Subject: wafer elevator for our 300 mm load lock

We build load locks for epitaxy reactors. Our transfer robot cannot move up or down, so we need a vacuum wafer indexer: a chamber hung under the load lock, with a lift that brings each wafer of a 25-slot rack to the robot. We need 60 a year, at about €11,000 each for parts and assembly.

The load lock has a 340 mm opening, twelve M6 screws on a 372 mm circle, and opposite 5 and 6 mm dowel holes on that circle. There is 500 mm free above the mounting face and 900 mm below, within a 450 mm circle. A tray under that comes out for service, leaving 1,400 mm. Mass: 70 kg at most.

The robot's blade is 70 mm wide, 5 mm thick and round-nosed, and reaches 50 mm past the wafer's centre. Its top runs 93 mm above the mounting face. Keep 1 mm clear all round during a transfer. Wafers (SEMI M1) may sit 15 mm off the axis.

Rate the rack for 9.1 kg and 200 mm/s, repeating within 0.05 mm. It handles one rackful an hour, 8,000 hours a year, at room temperature. The vacuum seals should last three years, leaking under 1×10⁻⁶ mbar·l/s. No lubricant or sliding contact in the vacuum.

If power fails, the rack must stop short of its end stops and hold, wafers in place. If the drive breaks, the control must notice before the rack is 1 mm out. Wearing drive parts must be changeable without opening the vacuum.

Fit five of our stock windows (flat 70 mm flange, six M6 on 58.7 mm, 35 mm view) so that we see the lowest wafer with the rack down, and one spare opening of at least 65 mm.

Our cabinet supplies a 48 V, 200 W servo axis and 24 V.

Our workshop machines, grinds, welds and forms sheet. Regular suppliers cast, forge, mould, cut plate, anodise, plate and assemble electronics.

**Design reasoning**

**What the blade leaves for a slot pitch**

The robot cannot lift, so the rack does: it dips 5 mm and leaves the wafer on the blade. Before the dip the wafer lies 2.25 mm above the blade. Afterwards it rides 2.75 mm above its seat, 1.25 mm clear of the shelf's 1.5 mm lip.

A 10 mm pitch would shorten the lift by 72 mm. With shelves 7.5 mm thick it leaves only 4 mm between a seat and the shelf above. Less 2.75 mm of lift and 0.775 mm of wafer, that is 0.5 mm, too little. At 13 mm the same gap is 3.5 mm. The working stroke is then 24 × 13 + 5 = 317 mm. The limit sensors trip 326 mm apart, and the carriage has 348 mm between its buffers.

**Where the drive can stand**

Beside the chamber, a 450 mm circle leaves (450 − 360)/2 = 45 mm, less than a 60 mm servo. So the drive goes underneath, in air, and pushes a 25 mm shaft up through the chamber's floor.

A servo in line with the ball screw would put 130 mm of shaft and body below the screw's end, which is 10 mm above the drive's underside. The unit would hang 929 mm down. Instead the servo stands beside the screw, shaft down, and a 1:1 toothed belt joins them. The unit hangs 809 mm.

The floor is a 26 mm aluminium plate. As a plain disc in steel it would weigh 20.9 kg instead of 7.1 kg, and break the 70 kg limit.

**A seal that changes the load's sign**

An edge-welded bellows seals the shaft without rubbing. It has 260 convolutions and takes 356 mm between the metal stops: 1.37 mm each, against 1.4 mm allowed. It hangs from a hat-shaped head on the floor and reaches 23 mm into the chamber, height the drive need not supply. The shaft passes the head with 6.5 mm all round.

With vacuum inside, air pushes the shaft up: a mean diameter of 50 mm gives 1,963 mm² × 0.101 N/mm² = 200 N. The moving parts weigh an estimated 155 N empty and 244 N loaded. The drive therefore sees 244 N down when vented and about 45 N up when pumped and empty.

**Screw, servo and rails**

A 16 × 5 ball screw needs 2,400 rpm for 200 mm/s, and the servo gives 3,000. Lifting 244 N takes 244 × 0.005/(2π × 0.87) = 0.22 N m, against 0.64 N m rated. Rated thrust is 700 N and peak 2,080 N.

The nut is preloaded, for repeatability. The belt moves 125 mm for each 5 mm of lift, so 0.2 mm of play in its teeth becomes 0.008 mm at the rack. An angular contact pair at the screw's upper end takes thrust both ways; a floating bearing guides the lower end.

The carriage runs on two 15 mm profile rails with four blocks. Their worst case is full thrust against the lower buffers with the loaded rack vented. The nut is 37 mm and the shaft 107 mm in front of the buffers: 2,080 × 0.037 + 244 × 0.107 = 103 N m. Over 44 mm of block spacing and two rails that is about 1,170 N a block, rated 4.61 kN.

**When power or the belt is lost**

The spring-applied brake is keyed to the ball screw, so it holds without belt or servo. It gives 0.6 N m; 244 N drives the screw back with 0.19 N m at most.

From full speed the rack is estimated to run on 7.6 mm going up and 11.4 mm going down, against 10 and 12 mm from limit sensor to buffer. A rising rack should slow at under 1 g, so the wafers stay down.

Since the pumped load lies near zero, motor current cannot reveal a broken belt. A ten-tooth wheel on the screw gives a pulse every 0.5 mm of lift, and the controller compares it with the servo's encoder.

**Holding wafers from behind**

The rack must pass the 340 mm opening, so one column stands behind the wafers and forked shelves reach forward from it. With the wafers on the axis, the column's back would move out to 166 mm and its bevelled corners to 170.5 mm, outside the opening's radius. The wafers therefore sit 11 mm forward.

The fork's gap is about 77 mm where its sides leave the rounded crotch, over 3 mm each side of the blade. Each wafer lies in a 301 mm nest. A centred one touches only on its outer 2.5 mm, and one pushed to the nest's edge on 3 mm.

Five shelves and four ground spacers are clamped into a pack, and each pack rests on its own two pins. Height errors then do not add up over 25 slots.

The column is stainless steel. Rack and payload bend its foot with about 20 N m, which tips the top shelf by roughly 0.36 mm over 300 mm. Aluminium, little more than a third as stiff, would make that about 1 mm. The shelves are aluminium, hard anodised, to keep that moment small.

Three jack screws level the rack's disc on its hub.

**A chamber from sheet and rings**

Turned from one billet, 384 mm across and 315 mm high, the chamber would start as 288 kg of stainless steel. The cost aim rules that out. A 4 mm sheet is rolled and butt welded, and milled rings are TIG welded to its ends. Air pressure causes only 0.101 × 180/4 = 4.5 MPa of hoop stress in the plain wall. It presses from outside, so the wall could also buckle, but by the elastic formula 282 mm of plain wall would do so only at about 2.6 × 193,000 × (4/360)^2.5/(282/360) = 8 MPa, and the bosses stiffen it round the ports.

Welding draws the parts, so seal faces are ground and dowel holes reamed afterwards. Six turned bosses are welded through the wall, and their seats, grooves and threads are cut in the finished weldment. Each has a 76 mm bore. Five take an adapter for the stock window, and a plain lid closes the sixth.

All static seals are FKM O-rings, which room temperature and the leak limit should allow and which cost less than metal gaskets.

**Frame, cover and leads**

A milled spine carries both rails between two 12 mm plates, with two turned posts on the far side. At 60 units a year, parts cut from plate and bar need no casting patterns. The cover is one rolled 1.2 mm sheet with a screwed seam.

Motor power enters by an M23 socket, signals and 24 V by a 25-pin D-sub. A small board gathers encoder, brake, three light barriers and the pulse sensor. Every lead runs between fixed parts of the frame; none moves or enters the vacuum.

**Building and servicing it**

Rails, carriage, top plate and screw are built up on the spine, then stood on the bottom plate. Brake, pulse wheel, belt and pulley go in from below, through a window in that plate. The chamber's floor, shaft with bellows, chamber and rack follow. The cover goes on last.

In service the brake and belt come out through the same window, and no vacuum seal is opened. Before the brake comes out, an M8 set screw in the spine locks the rack. The screw's pulley has no upper flange, so it draws down out of the belt. Locking the rack, unplugging the brake, retensioning, greasing and changing the servo need the cover lowered. That takes about 1,270 mm below the mounting face, which the removed tray allows.

Without the lock, air would push an empty rack up with about 45 N once the brake is out, and a loaded one would sink with 244 N when vented. Ten turns take the set screw across a gap of 6 mm and 6.5 mm into a hole in the carriage plate. There 244 N bends it with 1.5 N m, or 55 N/mm². In normal running a nut holds it flush with the spine's face. If a broken ball nut has let the rack go, it is pushed to the lock by hand with the chamber pumped, against about 45 N.

For the ball screw the bottom plate comes off too, and the spine hangs from the top plate. A loaded rack, vented, bends that joint with 244 × 0.131 = 32 N m. Over the 7 mm from its three M6 screws to the spine's back edge, that pulls each screw with 1.5 kN, against about 9 kN at yield. The upper bearing's housing then comes down 120 mm onto the carriage arm, where its lock nut can be undone, and the screw draws out downward with its nut.

**Verdicts**

- Slots, 9.1 kg and 200 mm/s: met, with 317 of 326 mm of stroke, 244 of 700 N and 2,400 of 3,000 rpm.
- Mounting pattern and opening: met. Twelve M6 threads on 372 mm, 5 and 6 mm dowels, and a 340 mm bore, which the rack passes within a radius of 166 mm.
- Space: met. 809 of 900 mm below the face, 449 of 500 mm above with the upper buffers squeezed, about 399 of 450 mm across the windows.
- Mass: met on an estimate of 62 kg, to be weighed.
- Blade clearance: met, 1.25 mm at the lip, if the stops are taught with the rack empty. The top shelf's tips sink an estimated 0.7 mm at rated load, leaving about 1.5 mm over the incoming blade.
- Wafer offset: met, 11 of 15 mm.
- Repeatability of 0.05 mm: to be tested.
- Three years of seal life, 24,000 rackfuls: to be tested. The bellows works at 1.22 mm a convolution.
- Leak rate: to be tested at both ends of travel. Permeation through the 4.8 m of FKM cord has to be worked out first.
- No lubricant or sliding contact in the vacuum: met. Rails and screw run in air, and the shaft has its 6.5 mm all round.
- Power failure: holding is met; stopping, with the wafers in place, is to be tested. The margin going down is only 0.6 mm, the weakest point here. The brake's least torque and longest closing time must be worked into it, and the lower limit sensor raised if they use it up.
- Drive failure noticed within 1 mm: missed for the ball nut, to be tested with the controller for the belt. Pulses come every 0.5 mm and show a broken belt, but not a failed ball nut. A draw-wire encoder on the frame, hooked to the carriage, must give the controller the rack's own height to compare with the servo's encoder; its room and its cost have to be worked out.
- Service with the vacuum closed: met for the belt, the brake and the ball screw, missed for the rails. The lock holds the rack against both air and weight, but nothing keeps the shaft upright once the rails are off. How that can be done has to be worked out.
- Windows: met. With the rack down the lowest wafer is 6 mm above their centre, inside the 17.5 mm radius of view, but they do not show the upper slots.
- Spare opening: met, 76 mm against 65 mm.
- Supply: met, 48 V and 200 W for the servo, 24 V for brake and sensors.
- Cost: not costed. The rolled chamber, O-rings, plate and bar parts and catalogue drive parts serve it, but parts and assembly must be priced at 60 a year against €11,000 before release.

Some clearances are tight by choice. With the buffers fully squeezed the hub stops 3 mm above the bellows head, and the heads of the ball nut's screws stop 1 mm above the lower bearing's support. The ball nut must be lined up with the rails before its screws are tightened.

**When nut or rails no longer hold the rack**

The model that follows has neither the draw-wire encoder that the verdict on drive failure calls for, nor a support that keeps the shaft upright without its rails. Both hold up its release. Until the second is fitted, the rails stay in: the buffers stand 107 mm behind the shaft and the lock further still, and without rails the rack would tip.

design.py (build123d, millimetres) builds the pieces and their assembly, and ends with product, the parts list, where each made piece names the folder of its shop programs. Its other words: bodies: what moves as one, the first standing still; joins: how the copies of a body hold; joints: a tree, each at 0 in the pose drawn; flexible: thin and springy; stops: copies that meet at the end of a range; couples: gears, screws, belts and cables; springs: their two ends; cables: drawn only; order: each copy with the way it comes from, and how far; show: about six seconds of the product at work; part_of: the larger machine; in_place: wound, tied or threaded where it sits; carries: the load of its use; yearly: how many are made in a year; spec: the ratings, loads, sizes and flows of such a product; drives: what moves each axis; tools: tool points with their payload; unit: two parts of one bought reducer or screw. Part 1 of 3:

FILE: design.py
"""Vacuum wafer indexer with its chamber, for 300 mm wafers: one servo axis lifts a rack of 25 shelves."""

import math

from build123d import *


UP = (Align.CENTER, Align.CENTER, Align.MIN)
DOWN = (Align.CENTER, Align.CENTER, Align.MAX)


def polar(radius, angle):
    return radius * math.cos(math.radians(angle)), radius * math.sin(math.radians(angle))


def circle_of(radius, count, start=0):
    return [polar(radius, start + k * 360 / count) for k in range(count)]


def grid(xs, ys):
    return [(x, y) for x in xs for y in ys]


def both(value, middle=0):
    return middle - value, middle + value


# ---- Threads and fits
PITCH = {3: 0.5, 4: 0.7, 5: 0.8, 6: 1, 8: 1.25}
CLEAR = {3: 3.4, 4: 4.5, 5: 5.5, 6: 6.6, 8: 9}
SINK_D = {3: 6, 4: 8, 5: 9.5, 6: 11, 8: 14}
SINK_DEPTH = {3: 3.5, 4: 4.5, 5: 5.5, 6: 6.5, 8: 8.5}
THREAD = {3: 8, 4: 10, 5: 12, 6: 16, 8: 20}  # usual depth of a blind thread
RUN_OUT = 2  # pitches of drilled hole under a blind thread
REAM_STOCK, REAM_RUN_OUT = 0.2, 1
DOWEL_L, DOWEL_DEPTH = 14, 8
PRESS, SLIP = -0.02, 0.02  # undersize and oversize dowel reamers
LEAD_IN = 0.5  # chamfer on bores, spigots and rims
PILOT_PLAY, LOOSE_PLAY = 0.04, 0.1  # of pilots that centre, and of those that only guide
SET_PLAY = 0.5  # of seats that are lined up with the rails before their screws are tightened
SLOT_TRAVEL = 1.5  # of slots in which a dowel only clocks
KEYS = {10: (3, 10, 1.8, 1.4), 12: (4, 12, 2.5, 1.8), 14: (5, 20, 3, 2.3)}  # DIN 6885, by shaft: width, length, and depth in shaft and hub
CORD, GROOVE_W, GROOVE_DEPTH = 2.5, 3.4, 1.9  # static O-rings, squeezed 24%

# ---- Levels
BOTTOM_T = 12
BASE_Z, BASE_T = 468, 26
FLOOR_Z = BASE_Z + BASE_T
DECK_T = 12  # top plate of the drive
DECK_Z = BASE_Z - DECK_T
FRAME_H = DECK_Z - BOTTOM_T
FLANGE_Z, FLANGE_T = 790, 19
DISC_Z, DISC_T = 814, 20
RACK_Z = DISC_Z + DISC_T
LIFT_DOWN, LIFT_UP = 278, 70  # to the buffers
OVERTRAVEL_DOWN, OVERTRAVEL_UP = 12, 10
LOWER_TRIP, UPPER_TRIP = OVERTRAVEL_DOWN - LIFT_DOWN, LIFT_UP - OVERTRAVEL_UP
BUFFER_GIVE = 4  # until metal meets

# ---- Chamber
SHELL_D = 360
SHELL_T = 4
SHELL_SKIM, SHELL_SEAT, SHELL_PLAY = 0.4, 5, 0.4  # the shell's ends are ground true: a spigot under the flange, and a socket for the ring
SHELL_BORE = SHELL_D - 2 * SHELL_T
SHELL_SPIGOT_D, SHELL_SOCKET_D = SHELL_D - 2 * SHELL_SKIM, SHELL_BORE + 2 * SHELL_SKIM
SHELL_LEAD_IN = 2  # on ring and flange; it draws an oval shell round
SHELL_H = FLANGE_Z + SHELL_SEAT - FLOOR_Z
FLANGE_D, FLANGE_EDGE = 384, 0.8
FLANGE_BORE, FLANGE_SEAT_D = 340, SHELL_SPIGOT_D + SHELL_PLAY
FLANGE_PCD = 372
FLANGE_HOLES = circle_of(FLANGE_PCD / 2, 12, 15)  # M6, for the load lock
FLANGE_PINS = {5: polar(FLANGE_PCD / 2, 180), 6: polar(FLANGE_PCD / 2, 0)}  # by diameter; unequal, so that it mounts one way only
FLANGE_PIN_L, FLANGE_PIN_BELOW = 28, 5
TOP_SEAL, TOP_CORD, TOP_GROOVE_W, TOP_GROOVE_DEPTH = 348, 3.5, 4.6, 2.7
RING_D, RING_BORE, RING_T = SHELL_SOCKET_D - SHELL_PLAY, 325, 14
SOCKET_DEPTH = RING_T - SHELL_LEAD_IN - SHELL_PLAY / 2  # to the cone on which the ring's lead-in stops
RING_PCD, RING_THREAD = 342, 8
RING_HOLES = circle_of(RING_PCD / 2, 12, 15)
RING_PINS = {4: polar(RING_PCD / 2, 180), 5: polar(RING_PCD / 2, 0)}  # by diameter; the thick one locates, and the thin one clocks in a slot
RING_SINK = 7  # heads sunk in the base plate
BASE_SEAL = 328

# ---- Ports, sized along their own axes from the chamber's centre line
PORT_Z = FLOOR_Z + 87
VIEW_ANGLES = [60, 120, 180, 240, 300]  # the two at the back face the two in front
BLANK_ANGLE = 0
PORT_ANGLES = [*VIEW_ANGLES, BLANK_ANGLE]
PORT_D, PORT_PLAY, COLLAR_D = 114, 0.5, 120  # each lid lies sunk in the collar of its boss
BOSS_D, BOSS_PLAY, COLLAR_T = 118, 0.3, 1  # the boss goes right through the wall, and its collar stops on the shell's crown
PORT_HOLE, LID_SEAT_D = BOSS_D + BOSS_PLAY, PORT_D + PORT_PLAY
BOSS_AT, BOSS_T, BOSS_BORE, BOSS_SEAL, BOSS_THREAD = 167, 9.5, 76, 84, 6.2  # the shelves pass 4 inside the bosses
BOSS_L = SHELL_D / 2 + COLLAR_T - BOSS_AT
PORT_PCD = 106.5
PORT_HOLES = circle_of(PORT_PCD / 2, 6)
LID_AT, LID_T = BOSS_AT + BOSS_T, 5
LID_SPIGOT_D, LID_SPIGOT, BLANK_SPIGOT = BOSS_BORE - LOOSE_PLAY, BOSS_T, 3
STEP_D, STEP_H = 84, 2.5
VIEW_AT = LID_AT + LID_T + STEP_H
VIEW_D, VIEW_PCD, VIEW_T, VIEW_BORE = 69.85, 58.7, 6, 35  # a flat flange with the rim and bolt circle of 2.75 inch CF
VIEW_HOLES = circle_of(VIEW_PCD / 2, 6, 30)
VIEW_TUBE_D, VIEW_H, GLASS_D, GLASS_T = 46, 14, 41, 4
VIEW_SEAL, VIEW_THREAD = 40, 11.5

# ---- Rack
DISC_D, DISC_EDGE = 320, 0.8
DISC_RECESS = (90, 270, 8)  # inner and outer diameter and depth, underneath
COLUMN_W, COLUMN_H = 90, 350
COLUMN_Y, COLUMN_T = -137, 18  # inner face
CHANNEL_W, CHANNEL_DEPTH, CHANNEL_PLAY = 74, 10, 0.5  # the packs of shelves lie on its ground floor
BEVEL, TOP_BEVEL_ANGLE = 6, 26
COLUMN_BOLT_Y, COLUMN_PIN_Y, COLUMN_THREAD = -151, -143, 11
COLUMN_BOLTS, COLUMN_PINS = grid([*both(12), *both(30)], [COLUMN_BOLT_Y]), grid(both(41), [COLUMN_PIN_Y])
PACKS, PACK_SLOTS, SLOT_PITCH, FIRST_SLOT = 5, 5, 13, 12.5
SLOTS = PACKS * PACK_SLOTS
SLOT_HEIGHTS = [FIRST_SLOT + k * SLOT_PITCH for k in range(SLOTS)]
BOTTOM_SLOTS = SLOT_HEIGHTS[::PACK_SLOTS]
UPPER_SLOTS = [z for z in SLOT_HEIGHTS if z not in BOTTOM_SLOTS]
SPACER_HEIGHTS = [z - SLOT_PITCH / 2 for z in UPPER_SLOTS]  # each spacer takes one of the column's screws
HANDOFF = 5  # the dip that leaves a wafer on the transfer blade
FIRST_STOP = (LOWER_TRIP + UPPER_TRIP - (SLOTS - 1) * SLOT_PITCH - HANDOFF) / 2  # the rack's stops lie midway between the limits, with 4.5 for teaching at each end
SHELF_T = 7.5
SHELF_SPACER_T, SHELF_SPACER_D = SLOT_PITCH - SHELF_T, 304  # ground parallel, and hollowed round the wafer
PACK_W, PACK_H, PACK_Y = CHANNEL_W - 2 * CHANNEL_PLAY, (PACK_SLOTS - 1) * SLOT_PITCH + SHELF_T, COLUMN_Y - CHANNEL_DEPTH  # its back lies on the column
PACK_BOLTS = grid(both(30), [PACK_Y + 4.5])  # they clamp shelves and spacers face to face
REST_D, REST_L, REST_DEPTH = 4, 10, 5  # two pins set each pack's height and roll
REST_PINS = grid(both(21), [z - (SHELF_T + REST_D) / 2 for z in BOTTOM_SLOTS])
SHELF_SHOULDER_Y = COLUMN_Y + CHANNEL_PLAY
SHELF_CROTCH_Y, SHELF_TAPER_Y, SHELF_TIP_Y, TIP_SLANT = -45, 117, 159.5, 3.5
SHELF_ROOT_W, SHELF_TIP_W = 88, 111
SHELF_GAP, TINE_W, CROTCH_R, TIP_R = 75, 12, 30, 2  # a fork for a round-nosed transfer blade up to 70 wide
WAFER_D, WAFER_Y = 300, 11  # SEMI M1
NEST_D, NEST_DEPTH, NEST_RAMP = WAFER_D + 1, 1.5, 1  # ramps at the root and on both tips centre the wafer and keep it in
LEDGE_D, SHELF_RELIEF = WAFER_D - 5, 0.5  # it lies on ledges within its 3 mm edge exclusion

# ---- Hub, shaft and bellows
HUB_D, HUB_T, HUB_POCKET, HUB_CIRCLE = 60, 18, 9, 22
HUB_LAND, HUB_NECK_D = 2.5, 58  # a short pilot, on which the disc can be tilted level
HUB_Z = DISC_Z + HUB_POCKET - HUB_T
HUB_BOLTS, HUB_JACKS, HUB_PIN = circle_of(HUB_CIRCLE, 3), circle_of(HUB_CIRCLE, 3, 60), polar(HUB_CIRCLE, 90)
HUB_PIN_L, HUB_PIN_PROUD, HUB_SLOT_DEPTH = 10, 3, 4
DISC_BORE = 12
SHAFT_D = 25
SPIGOT_D, SPIGOT_L = 19.1, 13.5
KEY_W, KEY_L, KEY_FLOOR, KEYWAY_END = 6, 10, 6, 12.2  # DIN 6885 key; from the axis to the seat's floor, and to the end of the keyway's flanks
KEY_Z = SPIGOT_L - KEY_L
HUB_BORE_DEPTH = SPIGOT_L + 0.5
TAIL_D, TAIL_L = 20, 19
FOOT_D, FOOT_T, FOOT_CIRCLE = 68, 8, 28.5
FOOT_BOLTS, FOOT_PIN = [polar(FOOT_CIRCLE, a) for a in (60, 120, 240, 300)], polar(FOOT_CIRCLE, 0)
SEAL_BOLTS = circle_of(FOOT_CIRCLE, 6, 30)  # they alone hold the bellows' foot, so that the arm comes off with the seal shut
BELLOWS_D, BELLOWS_BORE, BELLOWS_CONVOLUTIONS, BELLOWS_CLOSED = 62, 38, 260, 110  # it stacks solid at 104, and each convolution moves 1.4 at most
BELLOWS_FOLDS, BELLOWS_RIM = 40, 3
BELLOWS_FOOT_D, BELLOWS_FOOT_T, BELLOWS_FOOT_THREAD, BELLOWS_FOOT_SEAL = 66, 11, 9.5, 42
BELLOWS_HEAD_D, BELLOWS_HEAD_T, BELLOWS_HEAD_PILOT, BELLOWS_HEAD_SEAL = 106, 8, 3, 78  # a hat on the chamber's floor, into which the bellows reaches
BELLOWS_NECK_D, BELLOWS_NECK_BORE, BELLOWS_LID_T, BELLOWS_WAY = 76, 68, 3, 72
BELLOWS_BOLTS, BELLOWS_THREAD = circle_of(47, 6, 30), 14
FOOT_PILOT_D, FOOT_H = BELLOWS_BORE - LOOSE_PLAY, FOOT_T + 3  # centres the bellows' foot before it meets its seal

# ---- Spine, rails and carriage
SPINE_X, SPINE_T, SPINE_W, SHOULDER_H = -138, 14, 136, 2  # back face; the rails lie against a raised middle
SEAT_X, SPINE_MID_X = SPINE_X + SPINE_T, SPINE_X + SPINE_T / 2
SPINE_BOLTS, SPINE_PINS = [*both(50), 0], both(32)
RAIL_Y, RAIL_L, RAIL_W, RAIL_H, RAIL_WAIST, RAIL_PITCH, RAIL_SINK = 50, 442, 15, 10, 12.6, 40, 4.5
RAIL_HOLES = grid(both(RAIL_Y), [FRAME_H / 2 + k * RAIL_PITCH for k in range(-5, 6)])
BLOCK_L, BLOCK_STEEL, BLOCK_W, BLOCK_H, BLOCK_GAP, BLOCK_THREAD = 42.1, 26.7, 32, 16, 4, 4
BLOCK_HOLES = grid(both(10), both(12.5))
CARRIAGE_X, CARRIAGE_Z = SEAT_X + BLOCK_H, BOTTOM_T + BUFFER_GIVE + LIFT_DOWN
CARRIAGE_W, CARRIAGE_H, CARRIAGE_T, CARRIAGE_R, NOTCH_W = 133, 88, 10, 6, 58
RIB_W, RIB_H = 2 * RAIL_Y - BLOCK_W - 1, 8  # between the blocks the plate is thicker, and meets the buffers
BLOCKS = grid(both(RAIL_Y), both(22, CARRIAGE_H / 2))
CARRIAGE_HOLES = [(x + across, y + along) for x, y in BLOCKS for along, across in BLOCK_HOLES]
ARM_X, ARM_Z, ARM_W, ARM_H, ARM_T = CARRIAGE_X + CARRIAGE_T, CARRIAGE_Z + 6, 84, 66, 14  # a cup, whose floor carries the shaft
ARM_RISE, NUT_RISE = 35, 38  # beside the cup, the arm and the nut pass over the screw's lower bearing
ARM_BOLTS, ARM_THREAD, ARM_PINS, ARM_PIN_DEPTH = grid(both(26), (41, 57)), 12, grid(both(12), [57]), 7
FOOT_Z = ARM_Z + ARM_T
SHAFT_L = HUB_Z - FOOT_Z - FOOT_H  # between its shoulders
BELLOWS_Z = FOOT_Z + FOOT_T + BELLOWS_FOOT_T
BELLOWS_TOP_Z = BELLOWS_Z + LIFT_UP + BUFFER_GIVE + BELLOWS_CLOSED
BUFFERS = grid([CARRIAGE_X + (CARRIAGE_T - RIB_H) / 2], both(14))
BUFFER_D, BUFFER_H, BUFFER_PLATE, BUFFER_STUD = 20, 20, 2, 10
TOP_NOTCH_Y = DECK_Z - BUFFER_H - LIFT_UP - CARRIAGE_Z  # the floors of the carriage's notches meet the buffers
LOW_NOTCH_Y = BOTTOM_T + BUFFER_H + LIFT_DOWN - CARRIAGE_Z
HOLD_D, HOLD_L, HOLD_NUT_T, HOLD_Y, HOLD_LIFT = 8, 30, 4, 28, -40  # a set screw in the spine, turned into the carriage plate at this lift, locks the rack for service
HOLD_PLACE = 0, CARRIAGE_Z + HOLD_LIFT + HOLD_Y - BOTTOM_T  # on the spine

# ---- Ball screw 16 x 5, its bearings and its brake
SCREW_X, SCREW_D, SCREW_LEAD = -70, 16, 5
NUT_D, NUT_L, NUT_FLANGE_D, NUT_FLANGE_T, NUT_FLATS = 28, 42, 48, 10, 40
NUT_TURN = -22.5  # brings the grease port in the flange's rim to the front
NUT_HOLES = [polar(19, a + NUT_TURN) for a in (45, 90, 135, 225, 270, 315)]
NUT_SEAT_D, NUT_POCKET_D, NUT_POCKET = NUT_D + SET_PLAY, NUT_FLANGE_D + 1, NUT_RISE + NUT_FLANGE_T
NUT_PORT_DEPTH, NUT_PORT_WAY = 8, 3
GREASE_NOTCH_W, GREASE_NOTCH_Y, GREASE_NOTCH_Z = 20, -31, NUT_RISE + 15  # in the arm, for the grease gun's coupler
SCREW_Z, JOURNAL_Z, JOURNAL_D, JOURNAL_L, JOURNAL_THREAD = 50, 458, 12, 28, 12  # the shoulders at both ends of its thread; a journal lies beyond each
SCREW_END_D, SCREW_TAIL_L, SCREW_END_THREAD, SCREW_EDGE = 10, 12, 12, 0.3  # the tail, under the lower journal
TAIL_Z = SCREW_Z - JOURNAL_L
CIRCLIP_T, CIRCLIP_GROOVE_D, CIRCLIP_GROOVE_W = 1, 11.5, 1.1  # DIN 471
FIXED_D, FIXED_W, FLOATING_D, FLOATING_W = 28, 8, 24, 6
FIXED, FLOATING = (17.1, FIXED_D, FIXED_W, 4.8), (15.8, FLOATING_D, FLOATING_W, 3.2)  # over the inner ring, outside, width and balls
HOUSING_W, HOUSING_L, HOUSING_T, HOUSING_R, HOUSING_D = 52, 76, 10, 8, 50  # screwed to the top plate from below, so that it comes down with the screw for service
HOUSING_LIP, HOUSING_LIP_D, NUT_ROOM_D = 3, 22, 34
HOUSING_BOLTS, HOUSING_SHOULDER = grid(both(12), both(30)), JOURNAL_Z - DECK_Z
HOUSING_HOLES = [(SCREW_X + x, y) for x, y in HOUSING_BOLTS]
HOUSING_ROOM_D, HOUSING_ROOM = HOUSING_D + 2, 20  # under the base plate
CAP_D, CAP_T, CAP_SPIGOT, CAP_BORE, CAP_THREAD = 48, 7, 2.5, 23, 11
CAP_GAP = 0.5  # under the flange, so that the spigot clamps the outer rings at any width of the pair
CAP_Z = JOURNAL_Z + 2 * FIXED_W + CAP_SPIGOT
CAP_BOLTS = circle_of(18.5, 4, 45)
HOUSING_H = CAP_Z - CAP_GAP - DECK_Z
SPACER_D, SPACER_L, SPACER_BORE, SPACER_EDGE = 17, 3, 12.1, 0.3
LOCK_NUT_D, LOCK_NUT_T = 22, 8
PEDESTAL_W, PEDESTAL_L, PEDESTAL_H, PEDESTAL_R = 50, 51, SCREW_Z - BOTTOM_T, 6  # its length from the screw's axis
PEDESTAL_STEP_Y, PEDESTAL_STEP = 29, 30  # it reaches over brake, pulse wheel and pulley, which all come off through the belt's window
PEDESTAL_BOLTS, PEDESTAL_PINS = grid(both(12), [44]), grid(both(14), [34])
BRAKE_Z, BRAKE_D, BRAKE_L, BRAKE_BORE, BRAKE_PILOT, BRAKE_BOLTS = BOTTOM_T + PEDESTAL_STEP, 48, 18, 20, 1, circle_of(20, 4, 45)  # it hangs under the pedestal
BRAKE_LEAD_Z, BRAKE_LEAD_WAY = BRAKE_Z - BRAKE_L / 2, 10  # its plug passes the pedestal's leg
LEVER_L, LEVER_W, LEVER_T = 52, 8, 3  # the hand release
ROTOR_HUB_D, ROTOR_HUB_L, ROTOR_KEY_Z = 18, 20, 4
ROTOR_Z = SCREW_Z - FLOATING_W - ROTOR_HUB_L  # the hub lies between the floating bearing and the circlip
LINING_D, LINING_Z, LINING_T, AIR_GAP = 35, 12, 3, 0.2
PULSE_D, PULSE_ROOT_D, PULSE_T, PULSE_TEETH, PULSE_PLAY = 48, 40, 3, 10, 0.2  # one pulse for each 0.5 of lift
PULSE_Z = TAIL_Z - PULSE_T
PICKUP_D, PICKUP_PITCH, PICKUP_L, PICKUP_GAP = 5, 0.5, 30, 0.5  # the inductive sensor that reads it
PICKUP_Y, PICKUP_Z = PULSE_D / 2 + PICKUP_GAP, PULSE_Z + PULSE_T / 2

# ---- Grease nipple, DIN 71412 A
GREASE_NIPPLE_D = 6  # thread, major diameter
GREASE_NIPPLE_DEEP = 5.5  # length of the thread
GREASE_NIPPLE_AF = 7  # hexagon, across flats
GREASE_NIPPLE_BODY = 3  # height of the hexagon
GREASE_NIPPLE_ANGLE = 0  # the head's lean from the thread's axis
GREASE_NIPPLE_Z = 3  # height at which the head's axis leaves the thread's
GREASE_NIPPLE_OUT = 0  # along the head's axis to its foot
GREASE_NIPPLE_HEAD = 6.5  # diameter of the head's bead, which the coupler grips

# ---- Belt T5 and servo, in a frame that runs from the screw toward the motor
BELT_ANGLE, BELT_PITCH, BELT_TEETH, BELT_W, PULLEY_TEETH = -70, 5, 66, 10, 25
CENTRES = (BELT_TEETH - PULLEY_TEETH) * BELT_PITCH / 2
BELT_FRAME = Pos(SCREW_X, 0) * Rot(0, 0, BELT_ANGLE)
PULLEY_W, PULLEY_D, PULLEY_FLANGE_D, PULLEY_FLANGE_T = 15, 38.95, 44, 1.5
PULLEY_HUB_D, PULLEY_HUB_L, PULLEY_RECESS = 28, 10, 5.5
PULLEY_Z = PULSE_Z - PULLEY_W
TAIL_KEY_Z, END_WASHER_D, SET_SCREW_L, SET_SCREW_Z = TAIL_Z - SCREW_TAIL_L + 1, 14, 6, PULLEY_W + PULLEY_HUB_L / 2
SERVO_W, SERVO_FLANGE_T, SERVO_PILOT_D, SERVO_PILOT, SERVO_SHAFT_D, SERVO_SHAFT_L, SERVO_KEY_Z = 60, 7, 50, 3, 14, 30, 8  # 60 mm servo flange
SERVO_HOLES = circle_of(35, 4, 45)
MOTOR_L, ENCODER_L = 72, 28
OUTLET_X, OUTLET_SIZE, OUTLET_SPREAD = -37, 14, 15
MOTOR_PLUG_W, MOTOR_PLUG_L, MOTOR_PLUG_NOSE = 12, 18, 9
MOUNT_L, MOUNT_W, MOUNT_H, MOUNT_T, MOUNT_CHANNEL, MOUNT_CORNER = 66, 92, 23, 8, 60, 8
MOUNT_Z = BOTTOM_T + MOUNT_H
MOUNT_SLOTS, MOUNT_TRAVEL = grid(both(18), both(38)), 6
TENSIONER_AT, TENSIONER_L, TENSIONER_W, TENSIONER_H = CENTRES + MOUNT_L / 2 + 8, 10, 30, 25
TENSIONER_BOLTS, TENSION_Y = grid([0], both(9)), -17
BELT_WINDOW_W = 56  # in the bottom plate: belt and brake are seen and changed from below
HATCH_W, HATCH_T, HATCH_SINK, HATCH_PLAY = 64, 1.2, 3, 0.3
HATCH_EARS, HATCH_EAR_W, HATCH_SPAN = (22, 66), 14, 70
HATCH_SCREWS = grid(HATCH_EARS, both(HATCH_SPAN / 2))


def along_belt(u, v=0):
    spot = (BELT_FRAME * Pos(u, v)).position
    return spot.X, spot.Y


# ---- Cover, and the plates and posts inside it
COVER_D, COVER_Z = 317.5, 6
COVER_T = 1.2
COVER_H = BASE_Z - COVER_Z
COVER_R = COVER_D / 2 - COVER_T
LAP, SEAM_EDGE = 13, 6
SEAM_TURN = math.degrees(math.atan((LAP - SEAM_EDGE) / (COVER_D / 2)))  # brings the seam's screws to the front
KINK_ANGLE, KINK_FLAT, KINK_R = 8.7, 3, 12  # tucks the inner end under the lap
KINK = Vector(polar(COVER_R - KINK_R, 270 - KINK_ANGLE)) + Vector(polar(KINK_FLAT, -KINK_ANGLE))
LAP_T, INNER_END = KINK.Y - KINK_R + COVER_D / 2, -0.5
SEAM_SCREWS, SEAM_PITCH, FIRST_SEAM_SCREW = 5, 101, 35
SEAM_TRAVEL = 2  # the outer end's holes are slots, so that the cover is drawn snug round the plates
SEAM_HEIGHTS = [FIRST_SEAM_SCREW + k * SEAM_PITCH for k in range(SEAM_SCREWS)]
RIM_SCREW_ANGLES = [-57, 183, 63]  # the last one earths the cover
RIM_SCREW_Z = DECK_Z + DECK_T / 2
TOOTHED_D, TOOTHED_T = 8, 0.5  # DIN 6798 washer for M4
HOLE_PLUG_ANGLE, HOLE_PLUG_Z, HOLE_PLUG_D, HOLE_PLUG_HEAD_D = -22, 371, 8, 11
CLINCH_HOLE = 5.4
WINDOW_W, WINDOW_H, WINDOW_Z, WINDOW_R = 76, 68, 82, 6  # at the back
PLATE_D, PLATE_FLAT, PLATE_LEAD_IN = 2 * COVER_R - LOOSE_PLAY, 155.5, 1
SEAM_NOTCH_W, SEAM_NOTCH_Y = 14, -151  # lets the seam's nuts pass
POSTS, POST_D, POST_SPIGOT_D, POST_SPIGOT, POST_SEAT, POST_THREAD = grid([95], both(95)), 25, 16, 2, 2.5, 18
DECK_BORE = BELLOWS_WAY + 2
DECK_PIN_ANGLE = 115  # the first dowel locates the base plate, and the second clocks it in a slot
DECK_BOLTS, DECK_PINS = [polar(135, a) for a in (20, 80, 140, 220, 280, 340)], circle_of(135, 2, DECK_PIN_ANGLE)
MOUNT_BOLTS = [along_belt(CENTRES + u, v) for u, v in MOUNT_SLOTS]
TENSIONER_HOLES = [along_belt(TENSIONER_AT + u, v - TENSION_Y) for u, v in TENSIONER_BOLTS]
HATCH_HOLES = [along_belt(u, v) for u, v in HATCH_SCREWS]
BRAKE_HOLES = [(x - SCREW_X, y) for x, y in (along_belt(u, v) for u, v in BRAKE_BOLTS)]
PEDESTAL_HOLES, PEDESTAL_PIN_HOLES = ([(SCREW_X + x, y) for x, y in points] for points in (PEDESTAL_BOLTS, PEDESTAL_PINS))

# ---- Sensors, panel, board and leads
SENSOR_X, FLAG_Z, FLAG_T, FLAG_H, FLAG_L, FLAG_HOLES = -86, ARM_Z + 46, 2, 17.5, 30, (14, 24)
FLAG_W = 20  # it keeps a limit's beam cut through the whole overtravel
LOWER_LIMIT_Z = FLAG_Z + LOWER_TRIP - FLAG_W / 2
SENSOR_HEIGHTS = [FLAG_Z + UPPER_TRIP + FLAG_W / 2, LOWER_LIMIT_Z + 40, LOWER_LIMIT_Z]  # upper limit, home, lower limit
SENSOR_W, SENSOR_BASE, SENSOR_H, SENSOR_HOLES = 13.6, 4, 15.5, grid(both(3.5), [8])
BRACKET_FROM, BRACKET_TO, BRACKET_W, BRACKET_T, BRACKET_R, BRACKET_TRAVEL = SPINE_X - SENSOR_X, 10, 32, 4, 3, 3
BRACKET_SLOTS = grid([SPINE_MID_X - SENSOR_X], both(8))
CLIP_HEIGHTS, EARTH_Z = (200, 330), 145
SPINE_EDGE_HOLES = [*(z + dz for z in SENSOR_HEIGHTS for _, dz in BRACKET_SLOTS), *CLIP_HEIGHTS, EARTH_Z]
PANEL_Y, PANEL_T, PANEL_W, PANEL_H, PANEL_FOOT = 138, 3, 100, 120, 28
PANEL_BOLTS = grid(both(38), [-20])
POWER_Z, POWER_FLANGE_T, POWER_HOLE_D, POWER_HOLES = 84, 3, 20, grid(both(11.3), both(11.3))  # M23 flange socket
SIGNAL_Z, SIGNAL_CUT, SIGNAL_HOLES = 52, (41.5, 11.5, 2), grid(both(23.52), [0])  # D-sub 25
STANDOFF_H, STANDOFF_STUD, JACK_POST_H, JACK_POST_STUD = 12, 6, 5, 4
BOARD_Y, BOARD_L, BOARD_W, BOARD_T, BOARD_R, BOARD_HOLE_D = 79, 90, 58, 1.6, 2, 3.2
BOARD_HOLES = grid(both(41), both(25))
BOARD_TOP = BOTTOM_T + STANDOFF_H + BOARD_T
SENSOR_HEADERS = ("J4", "J5", "J6", "J7")  # upper limit, home, lower limit, pulse
HEADERS = {"J1": (20, 0, 21), "J2": (12, 16, -18), "J3": (2, 37, 3), **{name: (3, -35, 12 - 9 * k) for k, name in enumerate(SENSOR_HEADERS)}}  # poles, x, y
HEADER_PITCH, HEADER_W, HEADER_H, PLUG_H = 2.5, 5.75, 7, 9.8  # JST XH
CLIP_T, CLIP_REACH, CLIP_Y = 1.2, 8, -20
FLOOR_LEADS = {"encoder": (6, 52), "motor": (8, 78)}  # diameter, and x along the bottom plate
FLOOR_CLIP_HOLES = [(x + d / 2 + CLIP_REACH, CLIP_Y) for d, x in FLOOR_LEADS.values()]
THIN_LEAD_D = 3  # of brake and sensors
PANEL_HOLES = [(x, PANEL_Y + y) for x, y in PANEL_BOLTS]
STANDOFF_HOLES = [(x, BOARD_Y + y) for x, y in BOARD_HOLES]


# ---- Features: each cuts down from the places that are active


def at(points, z):
    return Locations(*[(x, y, z) for x, y in points])


def under(points, z=0):
    return Locations(*[Location((x, y, z), (180, 0, 0)) for x, y in points])


def facing(way, points):
    return Locations(*[Plane(origin=p, z_dir=way).location for p in points])


def bore(d, depth, lead_in=0):
    Cylinder(d / 2, depth, align=DOWN, mode=Mode.SUBTRACT)
    if lead_in:
        Cone(d / 2, d / 2 + lead_in, lead_in, align=DOWN, mode=Mode.SUBTRACT)


def tapped(size, depth=None):
    depth = depth or THREAD[size]
    bore(size, depth)
    bore(size - PITCH[size], depth + RUN_OUT * PITCH[size])


def reamed(d, fit, depth=DOWEL_DEPTH):
    bore(d + fit, depth)
    bore(d - REAM_STOCK, depth + REAM_RUN_OUT)


def counterbored(size, through, sink=None):
    bore(CLEAR[size], through)
    bore(SINK_D[size], sink or SINK_DEPTH[size])


def slotted(d, depth, rotation=0):
    add(extrude(dowel_slot(d, rotation), amount=-depth, mode=Mode.PRIVATE), mode=Mode.SUBTRACT)


def dowel_slot(d, rotation):
    with BuildSketch() as slot:
        SlotCenterToCenter(SLOT_TRAVEL, d + SLIP, rotation=rotation)
    return slot.sketch


def annulus(inner, outer):
    with BuildSketch() as sketch:
        Circle(outer / 2)
        Circle(inner / 2, mode=Mode.SUBTRACT)
    return sketch.sketch


def ring_groove(inner, outer, depth):
    add(extrude(annulus(inner, outer), amount=-depth, mode=Mode.PRIVATE), mode=Mode.SUBTRACT)


def groove_for(seal, cord=CORD, width=GROOVE_W, depth=GROOVE_DEPTH):
    """Inner and outer diameter and depth of an O-ring's groove."""
    return seal + cord - width, seal + cord + width, depth


def seal_groove(*sizes):
    ring_groove(*groove_for(*sizes))


def half_section(corners):
    """The half section of a turned piece, from corners (diameter, z) or (diameter, z, chamfer)."""
    with BuildSketch(Plane.XZ) as sketch:
        Polygon(*[(d / 2, z) for d, z, *_ in corners], align=None)
        for d, z, size in (c for c in corners if len(c) == 3):
            chamfer(sketch.vertices().sort_by_distance((d / 2, z, 0))[0], size)
    return sketch.sketch


def rims(builder, d):
    return [e for e in builder.edges().filter_by(GeomType.CIRCLE) if abs(e.radius - d / 2) < 1e-4]


# ---- Chamber


def make_chamber_shell():
    """Rolled and butt welded at the back, and sized at both ends; the port holes are milled once ring and flange hold it round."""
    neck = SHELL_H - SHELL_SEAT
    with BuildPart() as shell:
        revolve(half_section([(SHELL_SOCKET_D, 0), (SHELL_D, 0), (SHELL_D, neck), (SHELL_SPIGOT_D, neck), (SHELL_SPIGOT_D, SHELL_H),
                              (SHELL_BORE, SHELL_H), (SHELL_BORE, SOCKET_DEPTH + SHELL_SKIM), (SHELL_SOCKET_D, SOCKET_DEPTH)]), Axis.Z)
        for angle in PORT_ANGLES:
            with facing(polar(1, angle), [(*polar(SHELL_D / 2 + 1, angle), PORT_Z - FLOOR_Z)]):
                bore(PORT_HOLE, SHELL_D / 8)
    return shell.part


def make_top_flange():
    with BuildPart() as flange:
        extrude(annulus(FLANGE_BORE, FLANGE_D), amount=FLANGE_T)
        chamfer(rims(flange, FLANGE_D), FLANGE_EDGE)
        with under([(0, 0)]):
            bore(FLANGE_SEAT_D, SHELL_SEAT, SHELL_LEAD_IN)
        with at([(0, 0)], FLANGE_T):
            bore(FLANGE_BORE, FLANGE_T, FLANGE_EDGE)
            seal_groove(TOP_SEAL, TOP_CORD, TOP_GROOVE_W, TOP_GROOVE_DEPTH)
        with at(FLANGE_HOLES, FLANGE_T):
            bore(6, FLANGE_T)
        for d, point in FLANGE_PINS.items():
            with at([point], FLANGE_T):
                bore(d + PRESS, FLANGE_T)
    return flange.part


def make_lower_ring():
    with BuildPart() as ring:
        revolve(half_section([(RING_BORE, 0), (RING_D, 0), (RING_D, RING_T, SHELL_LEAD_IN), (RING_BORE, RING_T)]), Axis.Z)
        with under(RING_HOLES):
            tapped(5, RING_THREAD)
        for d, point in RING_PINS.items():
            with under([point]):
                bore(d + PRESS, DOWEL_DEPTH)
    return ring.part


def make_port_boss():
    """Welded from inside; its seat, bore, groove and threads are cut in the welded chamber."""
    neck = BOSS_L - COLLAR_T
    with BuildPart() as boss:
        revolve(half_section([(BOSS_BORE, 0, LEAD_IN), (BOSS_D, 0, LEAD_IN), (BOSS_D, neck), (COLLAR_D, neck), (COLLAR_D, BOSS_L), (LID_SEAT_D, BOSS_L, LEAD_IN),
                              (LID_SEAT_D, BOSS_T), (BOSS_BORE, BOSS_T, LEAD_IN)]), Axis.Z)
        with at([(0, 0)], BOSS_T):
            seal_groove(BOSS_SEAL)
        with at(PORT_HOLES, BOSS_T):
            tapped(4, BOSS_THREAD)
    return boss.part


def make_port_adapter():
    top = LID_T + STEP_H
    with BuildPart() as adapter:
        revolve(half_section([(VIEW_BORE, -LID_SPIGOT, LEAD_IN), (LID_SPIGOT_D, -LID_SPIGOT, LEAD_IN), (LID_SPIGOT_D, 0), (PORT_D, 0), (PORT_D, LID_T, LEAD_IN),
                              (STEP_D, LID_T), (STEP_D, top, LEAD_IN), (VIEW_BORE, top, LEAD_IN)]), Axis.Z)
        with at([(0, 0)], top):
            seal_groove(VIEW_SEAL)
        with at(VIEW_HOLES, top):
            tapped(6, VIEW_THREAD)
        with at(PORT_HOLES, LID_T):
            bore(CLEAR[4], LID_T)
    return adapter.part


def make_port_blank():
    with BuildPart() as blank:
        revolve(half_section([(0, -BLANK_SPIGOT), (LID_SPIGOT_D, -BLANK_SPIGOT, LEAD_IN), (LID_SPIGOT_D, 0), (PORT_D, 0), (PORT_D, LID_T, LEAD_IN), (0, LID_T)]), Axis.Z)
        with at(PORT_HOLES, LID_T):
            bore(CLEAR[4], LID_T)
    return blank.part


def make_base_plate():
    """The chamber's floor. The bellows passes it without touching, and inside the seal no other hole goes through."""
    with BuildPart() as base:
        Cylinder(SHELL_D / 2, BASE_T, align=UP)
        chamfer(base.edges().filter_by(GeomType.CIRCLE), LEAD_IN)
        with at([(0, 0)], BASE_T):
            seal_groove(BASE_SEAL)
            seal_groove(BELLOWS_HEAD_SEAL)
            bore(BELLOWS_WAY, BASE_T, LEAD_IN)
        with at(BELLOWS_BOLTS, BASE_T):
            tapped(5, BELLOWS_THREAD)
        with at([RING_PINS[5]], BASE_T):
            reamed(5, SLIP)
        with at([RING_PINS[4]], BASE_T):
            slotted(4, DOWEL_DEPTH)
        with under([(0, 0)]):
            bore(BELLOWS_WAY, BASE_T, LEAD_IN)
        with under([(SCREW_X, 0)]):
            bore(HOUSING_ROOM_D, HOUSING_ROOM, LEAD_IN)
        with under(DECK_BOLTS):
            tapped(6)
        with under(DECK_PINS):
            reamed(5, PRESS)
        with under(RING_HOLES):
            counterbored(5, BASE_T, RING_SINK)
    return base.part


# ---- Rack


def make_disc():
    with BuildPart() as disc:
        Cylinder(DISC_D / 2, DISC_T, align=UP)
        chamfer(disc.edges().filter_by(GeomType.CIRCLE), DISC_EDGE)
        with under([(0, 0)]):
            ring_groove(*DISC_RECESS)
            bore(HUB_D, HUB_POCKET, LEAD_IN)
            bore(DISC_BORE, DISC_T)
        with at(HUB_BOLTS, DISC_T):
            counterbored(5, DISC_T)
        with at(HUB_JACKS, DISC_T):
            bore(5, DISC_T)
        with under([HUB_PIN], HUB_POCKET):
            slotted(4, HUB_SLOT_DEPTH, 90)
        with under(COLUMN_BOLTS):
            counterbored(4, DISC_T)
        with at(COLUMN_PINS, DISC_T):
            reamed(4, PRESS)
    return disc.part


def on_column_foot(points):
    return [(x, 0, COLUMN_Y - y) for x, y in points]


def make_column():
    """Lies on the two flanks of its channel, with its height along y."""
    with BuildPart() as column:
        with BuildSketch(Plane.XZ):
            Rectangle(COLUMN_W, COLUMN_T, align=(Align.CENTER, Align.MIN))
            Rectangle(CHANNEL_W, CHANNEL_DEPTH, align=(Align.CENTER, Align.MIN), mode=Mode.SUBTRACT)
        extrude(amount=-COLUMN_H)
        chamfer(column.edges().filter_by(Axis.Y).group_by(Axis.Z)[-1], BEVEL)
        split(bisect_by=Plane(Location((0, COLUMN_H, COLUMN_T - BEVEL), (-TOP_BEVEL_ANGLE, 0, 0))), keep=Keep.BOTTOM)
        with at(grid([0], SPACER_HEIGHTS), COLUMN_T):
            counterbored(3, COLUMN_T)
        with under(REST_PINS, CHANNEL_DEPTH):
            reamed(REST_D, PRESS, REST_DEPTH)
        with facing((0, -1, 0), on_column_foot(COLUMN_BOLTS)):
            tapped(4, COLUMN_THREAD)
        with facing((0, -1, 0), on_column_foot(COLUMN_PINS)):
            bore(4 + SLIP, DOWEL_DEPTH)
    return column.part


def shelf_outline(root=PACK_Y):
    tip = SHELF_TIP_W / 2
    half = [(PACK_W / 2, root), (PACK_W / 2, SHELF_SHOULDER_Y), (SHELF_ROOT_W / 2, SHELF_SHOULDER_Y), (tip, SHELF_TAPER_Y), (tip, SHELF_TIP_Y - TIP_SLANT),
            (tip - TINE_W, SHELF_TIP_Y), (SHELF_GAP / 2, SHELF_CROTCH_Y)]
    with BuildSketch() as outline:
        Polygon(*half, *[(-x, y) for x, y in reversed(half)], align=None)
        fillet(outline.vertices().group_by(Axis.Y)[2], CROTCH_R)
        fillet(outline.vertices().filter_by_position(Axis.Y, SHELF_TIP_Y - TIP_SLANT, SHELF_TIP_Y), TIP_R)
    return outline.sketch


def make_shelf(holes=CLEAR[4]):
    """Its root is clamped on the two faces that run on to its tips, so no fit sets the wafer's plane."""
    with BuildPart() as shelf:
        extrude(shelf_outline(), amount=SHELF_T)
        with at([(0, WAFER_Y)], SHELF_T):
            bore(NEST_D, NEST_DEPTH, NEST_RAMP)
            bore(LEDGE_D, NEST_DEPTH + SHELF_RELIEF)
        with at(PACK_BOLTS, SHELF_T):
            bore(holes, SHELF_T)
    return shelf.part


def make_bottom_shelf():
    """The lowest of a pack is tapped for the pack's screws."""
    return make_shelf(holes=4)


def shelf_spacer_outline(back=PACK_Y):
    with BuildSketch() as outline:
        with Locations((0, back)):
            Rectangle(PACK_W, 2 * CHANNEL_DEPTH, align=(Align.CENTER, Align.MIN))
        with Locations((0, WAFER_Y)):
            Circle(SHELF_SPACER_D / 2, mode=Mode.SUBTRACT)
    return outline.sketch


def make_shelf_spacer():
    with BuildPart() as spacer:
        extrude(shelf_spacer_outline(), amount=SHELF_SPACER_T)
        with at(PACK_BOLTS, SHELF_SPACER_T):
            bore(CLEAR[4], SHELF_SPACER_T)
        with facing((0, -1, 0), [(0, PACK_Y, SHELF_SPACER_T / 2)]):
            tapped(3)
    return spacer.part


def make_hub():
    with BuildPart() as hub:
        d, land = HUB_D - PILOT_PLAY, HUB_T - HUB_LAND
        revolve(half_section([(SPIGOT_D, 0, LEAD_IN), (HUB_NECK_D, 0, LEAD_IN), (HUB_NECK_D, land), (d, land), (d, HUB_T, LEAD_IN),
                              (CLEAR[6], HUB_T), (CLEAR[6], HUB_BORE_DEPTH), (SPIGOT_D, HUB_BORE_DEPTH)]), Axis.Z)
        with at(HUB_BOLTS, HUB_T):
            bore(5, HUB_T)
        with at([HUB_PIN], HUB_T):
            reamed(4, PRESS)
        with BuildSketch():
            SlotCenterPoint(((KEY_FLOOR + KEYWAY_END) / 2, 0), (KEYWAY_END, 0), KEY_W + SLIP)
        extrude(amount=HUB_BORE_DEPTH, mode=Mode.SUBTRACT)
    return hub.part


# ---- Lift shaft


def make_lift_shaft():
    tail, spigot, top = TAIL_D - PILOT_PLAY, SPIGOT_D - PILOT_PLAY, SHAFT_L + SPIGOT_L
    with BuildPart() as shaft:
        revolve(half_section([(0, -TAIL_L), (tail, -TAIL_L, LEAD_IN), (tail, 0), (SHAFT_D, 0), (SHAFT_D, SHAFT_L, LEAD_IN), (spigot, SHAFT_L), (spigot, top, LEAD_IN), (0, top)]), Axis.Z)
        with at([(0, 0)], top):
            tapped(6)
        with BuildSketch(Plane.YZ.offset(KEY_FLOOR)):
            SlotCenterPoint((0, top), (0, SHAFT_L + KEY_Z), KEY_W)
        extrude(amount=KEY_W, mode=Mode.SUBTRACT)
    return shaft.part


def make_shaft_foot():
    with BuildPart() as foot:
        revolve(half_section([(TAIL_D, 0, LEAD_IN), (FOOT_D, 0, LEAD_IN), (FOOT_D, FOOT_T, LEAD_IN), (FOOT_PILOT_D, FOOT_T), (FOOT_PILOT_D, FOOT_H, LEAD_IN), (TAIL_D, FOOT_H, LEAD_IN)]), Axis.Z)
        with at([(0, 0)], FOOT_T):
            seal_groove(BELLOWS_FOOT_SEAL)
        with at(SEAL_BOLTS, FOOT_T):
            bore(CLEAR[4], FOOT_T)
        with at(FOOT_BOLTS, FOOT_T):
            bore(5, FOOT_T)
        with at([FOOT_PIN], FOOT_T):
            bore(4 + SLIP, FOOT_T)
    return foot.part


# ---- Frame of the drive


def plate_outline(notched=False):
    with BuildSketch() as outline:
        Circle(PLATE_D / 2)
        with Locations((0, -PLATE_FLAT)):
            Rectangle(PLATE_D, PLATE_D, align=(Align.CENTER, Align.MAX), mode=Mode.SUBTRACT)
        if notched:
            with Locations((0, SEAM_NOTCH_Y - SEAM_NOTCH_W / 2)):
                Circle(SEAM_NOTCH_W / 2, mode=Mode.SUBTRACT)
    return outline.sketch


def belt_window():
    with BuildSketch() as window:
        with Locations(BELT_FRAME * Pos(CENTRES / 2, 0)):
            SlotCenterToCenter(CENTRES, BELT_WINDOW_W)
    return window.sketch


def hatch_outline(play=0):
    with BuildSketch() as outline:
        with Locations((CENTRES / 2, 0)):
            SlotCenterToCenter(CENTRES, HATCH_W + play)
        with Locations(*grid(HATCH_EARS, [0])):
            SlotCenterToCenter(HATCH_SPAN, HATCH_EAR_W + play, rotation=90)
    return outline.sketch


def hatch_seat():
    return BELT_FRAME * hatch_outline(2 * HATCH_PLAY)


def make_bottom_plate():
    with BuildPart() as plate:
        extrude(plate_outline(notched=True), amount=BOTTOM_T)
        chamfer(plate.edges().group_by(Axis.Z)[0], PLATE_LEAD_IN)
        extrude(belt_window(), amount=BOTTOM_T, mode=Mode.SUBTRACT)
        extrude(hatch_seat(), amount=HATCH_SINK, mode=Mode.SUBTRACT)
        with under(grid([SPINE_MID_X], SPINE_BOLTS)):
            counterbored(6, BOTTOM_T)
        with under(POSTS):
            counterbored(6, BOTTOM_T)
        with at(POSTS, BOTTOM_T):
            bore(POST_SPIGOT_D, POST_SEAT, LEAD_IN)
        with at(grid([SPINE_MID_X], SPINE_PINS), BOTTOM_T):
            bore(5 + SET_PLAY, BOTTOM_T)
        with under(PEDESTAL_HOLES):
            counterbored(5, BOTTOM_T)
        with at(PEDESTAL_PIN_HOLES, BOTTOM_T):
            bore(4 + PRESS, BOTTOM_T)
        with at(BUFFERS, BOTTOM_T):
            bore(6, BOTTOM_T)
        with at(MOUNT_BOLTS, BOTTOM_T):
            bore(5, BOTTOM_T)
        with at([*TENSIONER_HOLES, *PANEL_HOLES, *FLOOR_CLIP_HOLES], BOTTOM_T):
            bore(4, BOTTOM_T)
        with at([*STANDOFF_HOLES, *HATCH_HOLES], BOTTOM_T):
            bore(3, BOTTOM_T)
    return plate.part


def make_top_plate():
    with BuildPart() as plate:
        extrude(plate_outline(), amount=DECK_T)
        chamfer(plate.edges().group_by(Axis.Z)[0], PLATE_LEAD_IN)
        with under([(0, 0)]):
            bore(DECK_BORE, DECK_T, LEAD_IN)
        with under([(SCREW_X, 0)]):
            bore(HOUSING_D, DECK_T, LEAD_IN)
        with under(HOUSING_HOLES):
            bore(5, DECK_T)
        with under(BUFFERS):
            bore(6, DECK_T)
        with at([*grid([SPINE_MID_X], SPINE_BOLTS), *POSTS], DECK_T):
            counterbored(6, DECK_T)
        with under(POSTS):
            bore(POST_SPIGOT_D, POST_SEAT, LEAD_IN)
        with under([*grid([SPINE_MID_X], SPINE_PINS), DECK_PINS[0]]):
            bore(5 + SLIP, DECK_T)
        with at([DECK_PINS[1]], DECK_T):
            slotted(5, DOWEL_DEPTH, DECK_PIN_ANGLE)
        with under(DECK_BOLTS):
            bore(CLEAR[6], DECK_T)
        for angle in RIM_SCREW_ANGLES:
            with facing(polar(1, angle), [(*polar(PLATE_D / 2, angle), DECK_T / 2)]):
                tapped(4)
    return plate.part


def make_post():
    spigot = POST_SPIGOT_D - PILOT_PLAY
    with BuildPart() as post:
        revolve(half_section([(0, -POST_SPIGOT), (spigot, -POST_SPIGOT, LEAD_IN), (spigot, 0), (POST_D, 0, LEAD_IN), (POST_D, FRAME_H, LEAD_IN),
                              (spigot, FRAME_H), (spigot, FRAME_H + POST_SPIGOT, LEAD_IN), (0, FRAME_H + POST_SPIGOT)]), Axis.Z)
        with Locations(Pos(0, 0, FRAME_H + POST_SPIGOT), Location((0, 0, -POST_SPIGOT), (180, 0, 0))):
            tapped(6, POST_THREAD)
    return post.part


def on_spine(points, z):
    return [(x, y + z - BOTTOM_T) for x, y in points]


def make_spine():
    """Lies on its back, with its height along y. The arm's screws go in through its four large holes."""
    top = SPINE_T + SHOULDER_H
    with BuildPart() as spine:
        Box(SPINE_W, FRAME_H, SPINE_T, align=(Align.CENTER, Align.MIN, Align.MIN))
        Box(2 * RAIL_Y - RAIL_W, FRAME_H, top, align=(Align.CENTER, Align.MIN, Align.MIN))
        with at(RAIL_HOLES, SPINE_T):
            tapped(3)
        with at(on_spine(ARM_BOLTS, ARM_Z), top):
            bore(SINK_D[6], top)
        with at([HOLD_PLACE], top):
            bore(HOLD_D, top)
        for way, y in ((-1, 0), (1, FRAME_H)):
            with facing((0, way, 0), [(x, y, SPINE_T / 2) for x in SPINE_BOLTS]):
                tapped(6)
            with facing((0, way, 0), [(x, y, SPINE_T / 2) for x in SPINE_PINS]):
                bore(5 + PRESS, DOWEL_DEPTH)
        with facing((1, 0, 0), [(SPINE_W / 2, z - BOTTOM_T, SPINE_T / 2) for z in SPINE_EDGE_HOLES]):
            tapped(4)
    return spine.part

# ---- Carriage


def carriage_outline():
    with BuildSketch() as outline:
        Rectangle(CARRIAGE_W, CARRIAGE_H, align=(Align.CENTER, Align.MIN))
        with Locations((0, TOP_NOTCH_Y)):
            Rectangle(NOTCH_W, CARRIAGE_H, align=(Align.CENTER, Align.MIN), mode=Mode.SUBTRACT)
        Rectangle(NOTCH_W, LOW_NOTCH_Y, align=(Align.CENTER, Align.MIN), mode=Mode.SUBTRACT)
        fillet(outline.vertices().filter_by_position(Axis.Y, LOW_NOTCH_Y, TOP_NOTCH_Y), CARRIAGE_R)
    return outline.sketch


def on_carriage(points):
    return [(x, y + ARM_Z - CARRIAGE_Z) for x, y in points]


def make_carriage_plate():
    """The face that meets the blocks is at the origin; its notches take the buffers."""
    with BuildPart() as plate:
        extrude(carriage_outline(), amount=-RIB_H)
        Box(RIB_W, CARRIAGE_H, RIB_H, align=(Align.CENTER, Align.MIN, Align.MAX), mode=Mode.INTERSECT)
        extrude(carriage_outline(), amount=CARRIAGE_T)
        with at(CARRIAGE_HOLES, CARRIAGE_T):
            counterbored(3, CARRIAGE_T)
        with under(on_carriage(ARM_BOLTS), -RIB_H):
            counterbored(6, RIB_H + CARRIAGE_T, RIB_H)
        with at(on_carriage(ARM_PINS), CARRIAGE_T):
            bore(5 + SLIP, RIB_H + CARRIAGE_T)
        with at([(0, HOLD_Y)], CARRIAGE_T):
            bore(CLEAR[HOLD_D], RIB_H + CARRIAGE_T)
    return plate.part


def arm_outline():
    with BuildSketch() as outline:
        Circle(ARM_W / 2)
        Rectangle(-ARM_X, ARM_W, align=(Align.MAX, Align.CENTER))
    return outline.sketch


def make_carriage_arm():
    with BuildPart() as arm:
        extrude(arm_outline(), amount=ARM_H)
        with at([(-ARM_W / 2, 0)], 0):
            Box(ARM_W, ARM_W, ARM_RISE, align=(Align.MAX, Align.CENTER, Align.MIN), mode=Mode.SUBTRACT)
        with at([(0, 0)], ARM_H):
            bore(BELLOWS_WAY, ARM_H - ARM_T, LEAD_IN)
        with BuildSketch():
            SlotCenterPoint((SCREW_X, -ARM_W / 2), (SCREW_X, GREASE_NOTCH_Y), GREASE_NOTCH_W)
        extrude(amount=GREASE_NOTCH_Z, mode=Mode.SUBTRACT)
        with under([(SCREW_X, 0)]):
            bore(NUT_POCKET_D, NUT_POCKET)
        with under([(SCREW_X, 0)], NUT_POCKET):
            bore(NUT_SEAT_D, ARM_H, LEAD_IN)
        with under([(SCREW_X + x, y) for x, y in NUT_HOLES], NUT_POCKET):
            tapped(5)
        with at([(0, 0)], ARM_T):
            bore(TAIL_D, ARM_T, LEAD_IN)
        with at(FOOT_BOLTS, ARM_T):
            bore(CLEAR[5], ARM_T)
        with at(SEAL_BOLTS, ARM_T):
            bore(SINK_D[4], ARM_T)
        with at([FOOT_PIN], ARM_T):
            bore(4 + PRESS, ARM_T)
        with facing((-1, 0, 0), [(ARM_X, y, z) for y, z in ARM_BOLTS]):
            tapped(6, ARM_THREAD)
        with facing((-1, 0, 0), [(ARM_X, y, z) for y, z in ARM_PINS]):
            bore(5 + PRESS, ARM_PIN_DEPTH)
        with facing((0, 1, 0), [(SENSOR_X + x, ARM_W / 2, FLAG_Z - ARM_Z) for x in FLAG_HOLES]):
            tapped(3)
    return arm.part


# ---- Screw bearings and motor mount


def housing_outline():
    with BuildSketch() as outline:
        RectangleRounded(HOUSING_W, HOUSING_L, HOUSING_R)
    return outline.sketch


def make_bearing_housing():
    """The face that meets the top plate is at the origin; at the top of its travel the ball nut enters the flange."""
    with BuildPart() as housing:
        extrude(housing_outline(), amount=-HOUSING_T)
        Cylinder((HOUSING_D - PILOT_PLAY) / 2, HOUSING_H, align=UP)
        chamfer(housing.edges().sort_by(Axis.Z)[-1], LEAD_IN)
        with at([(0, 0)], HOUSING_H):
            bore(FIXED_D, HOUSING_H - HOUSING_SHOULDER, LEAD_IN)
            bore(HOUSING_LIP_D, HOUSING_H + HOUSING_T)
        with at(CAP_BOLTS, HOUSING_H):
            tapped(4, CAP_THREAD)
        with under([(0, 0)], -HOUSING_T):
            bore(NUT_ROOM_D, HOUSING_T + HOUSING_SHOULDER - HOUSING_LIP, LEAD_IN)
        with under(HOUSING_BOLTS, -HOUSING_T):
            counterbored(5, HOUSING_T)
    return housing.part


def make_bearing_cap():
    """Clamps the outer rings."""
    spigot = FIXED_D - LOOSE_PLAY
    with BuildPart() as cap:
        revolve(half_section([(CAP_BORE, -CAP_SPIGOT), (spigot, -CAP_SPIGOT, LEAD_IN), (spigot, 0), (CAP_D, 0), (CAP_D, CAP_T, LEAD_IN), (CAP_BORE, CAP_T, LEAD_IN)]), Axis.Z)
        with at(CAP_BOLTS, CAP_T):
            counterbored(4, CAP_T)
    return cap.part


def make_bearing_spacer():
    with BuildPart() as spacer:
        extrude(annulus(SPACER_BORE, SPACER_D), amount=SPACER_L)
        chamfer(spacer.edges().filter_by(GeomType.CIRCLE), SPACER_EDGE)
    return spacer.part


def pedestal_outline():
    with BuildSketch() as outline:
        with Locations((0, -PEDESTAL_W / 2)):
            RectangleRounded(PEDESTAL_W, PEDESTAL_W / 2 + PEDESTAL_L, PEDESTAL_R, align=(Align.CENTER, Align.MIN))
    return outline.sketch


def make_bearing_pedestal():
    """Holds the floating bearing, the brake under it and the pulse sensor, and leaves the belt's way free."""
    with BuildPart() as pedestal:
        extrude(pedestal_outline(), amount=PEDESTAL_H)
        with at([(0, PEDESTAL_STEP_Y)], 0):
            Box(PEDESTAL_W, PEDESTAL_W / 2 + PEDESTAL_STEP_Y, PEDESTAL_STEP, align=(Align.CENTER, Align.MAX, Align.MIN), mode=Mode.SUBTRACT)
        with at([(0, 0)], PEDESTAL_H):
            bore(FLOATING_D, PEDESTAL_H, LEAD_IN)
        with under([(0, 0)], PEDESTAL_STEP):
            bore(FLOATING_D, PEDESTAL_H, LEAD_IN)
        with under(BRAKE_HOLES, PEDESTAL_STEP):
            bore(3, PEDESTAL_H)
        for d, z in ((PICKUP_D, PICKUP_Z), (BRAKE_LEAD_WAY, BRAKE_LEAD_Z)):
            with facing((0, 1, 0), [(0, PEDESTAL_L, z - BOTTOM_T)]):
                bore(d, PEDESTAL_L - PEDESTAL_STEP_Y)
        with under(PEDESTAL_BOLTS):
            tapped(5)
        with under(PEDESTAL_PINS):
            reamed(4, SLIP)
    return pedestal.part


def pulse_wheel_outline():
    key_w, _, _, key_depth = KEYS[SCREW_END_D]
    with BuildSketch() as outline:
        Circle(PULSE_D / 2)
        with PolarLocations(PULSE_ROOT_D / 2, PULSE_TEETH):
            Rectangle(PULSE_D - PULSE_ROOT_D, round(math.pi * PULSE_D / (2 * PULSE_TEETH), 1), align=(Align.MIN, Align.CENTER), mode=Mode.SUBTRACT)
        Circle((SCREW_END_D + PULSE_PLAY) / 2, mode=Mode.SUBTRACT)
        Rectangle(SCREW_END_D / 2 + key_depth + PULSE_PLAY, key_w + PULSE_PLAY, align=(Align.MIN, Align.CENTER), mode=Mode.SUBTRACT)
    return outline.sketch


def make_pulse_wheel():
    """Keyed to the ball screw, and clamped on its shoulder by the pulley: it tells the controller that the screw follows the motor."""
    with BuildPart() as wheel:
        extrude(pulse_wheel_outline(), amount=PULSE_T)
    return wheel.part


def mount_outline():
    with BuildSketch() as outline:
        Rectangle(MOUNT_L, MOUNT_W)
        chamfer(outline.vertices(), MOUNT_CORNER)
    return outline.sketch
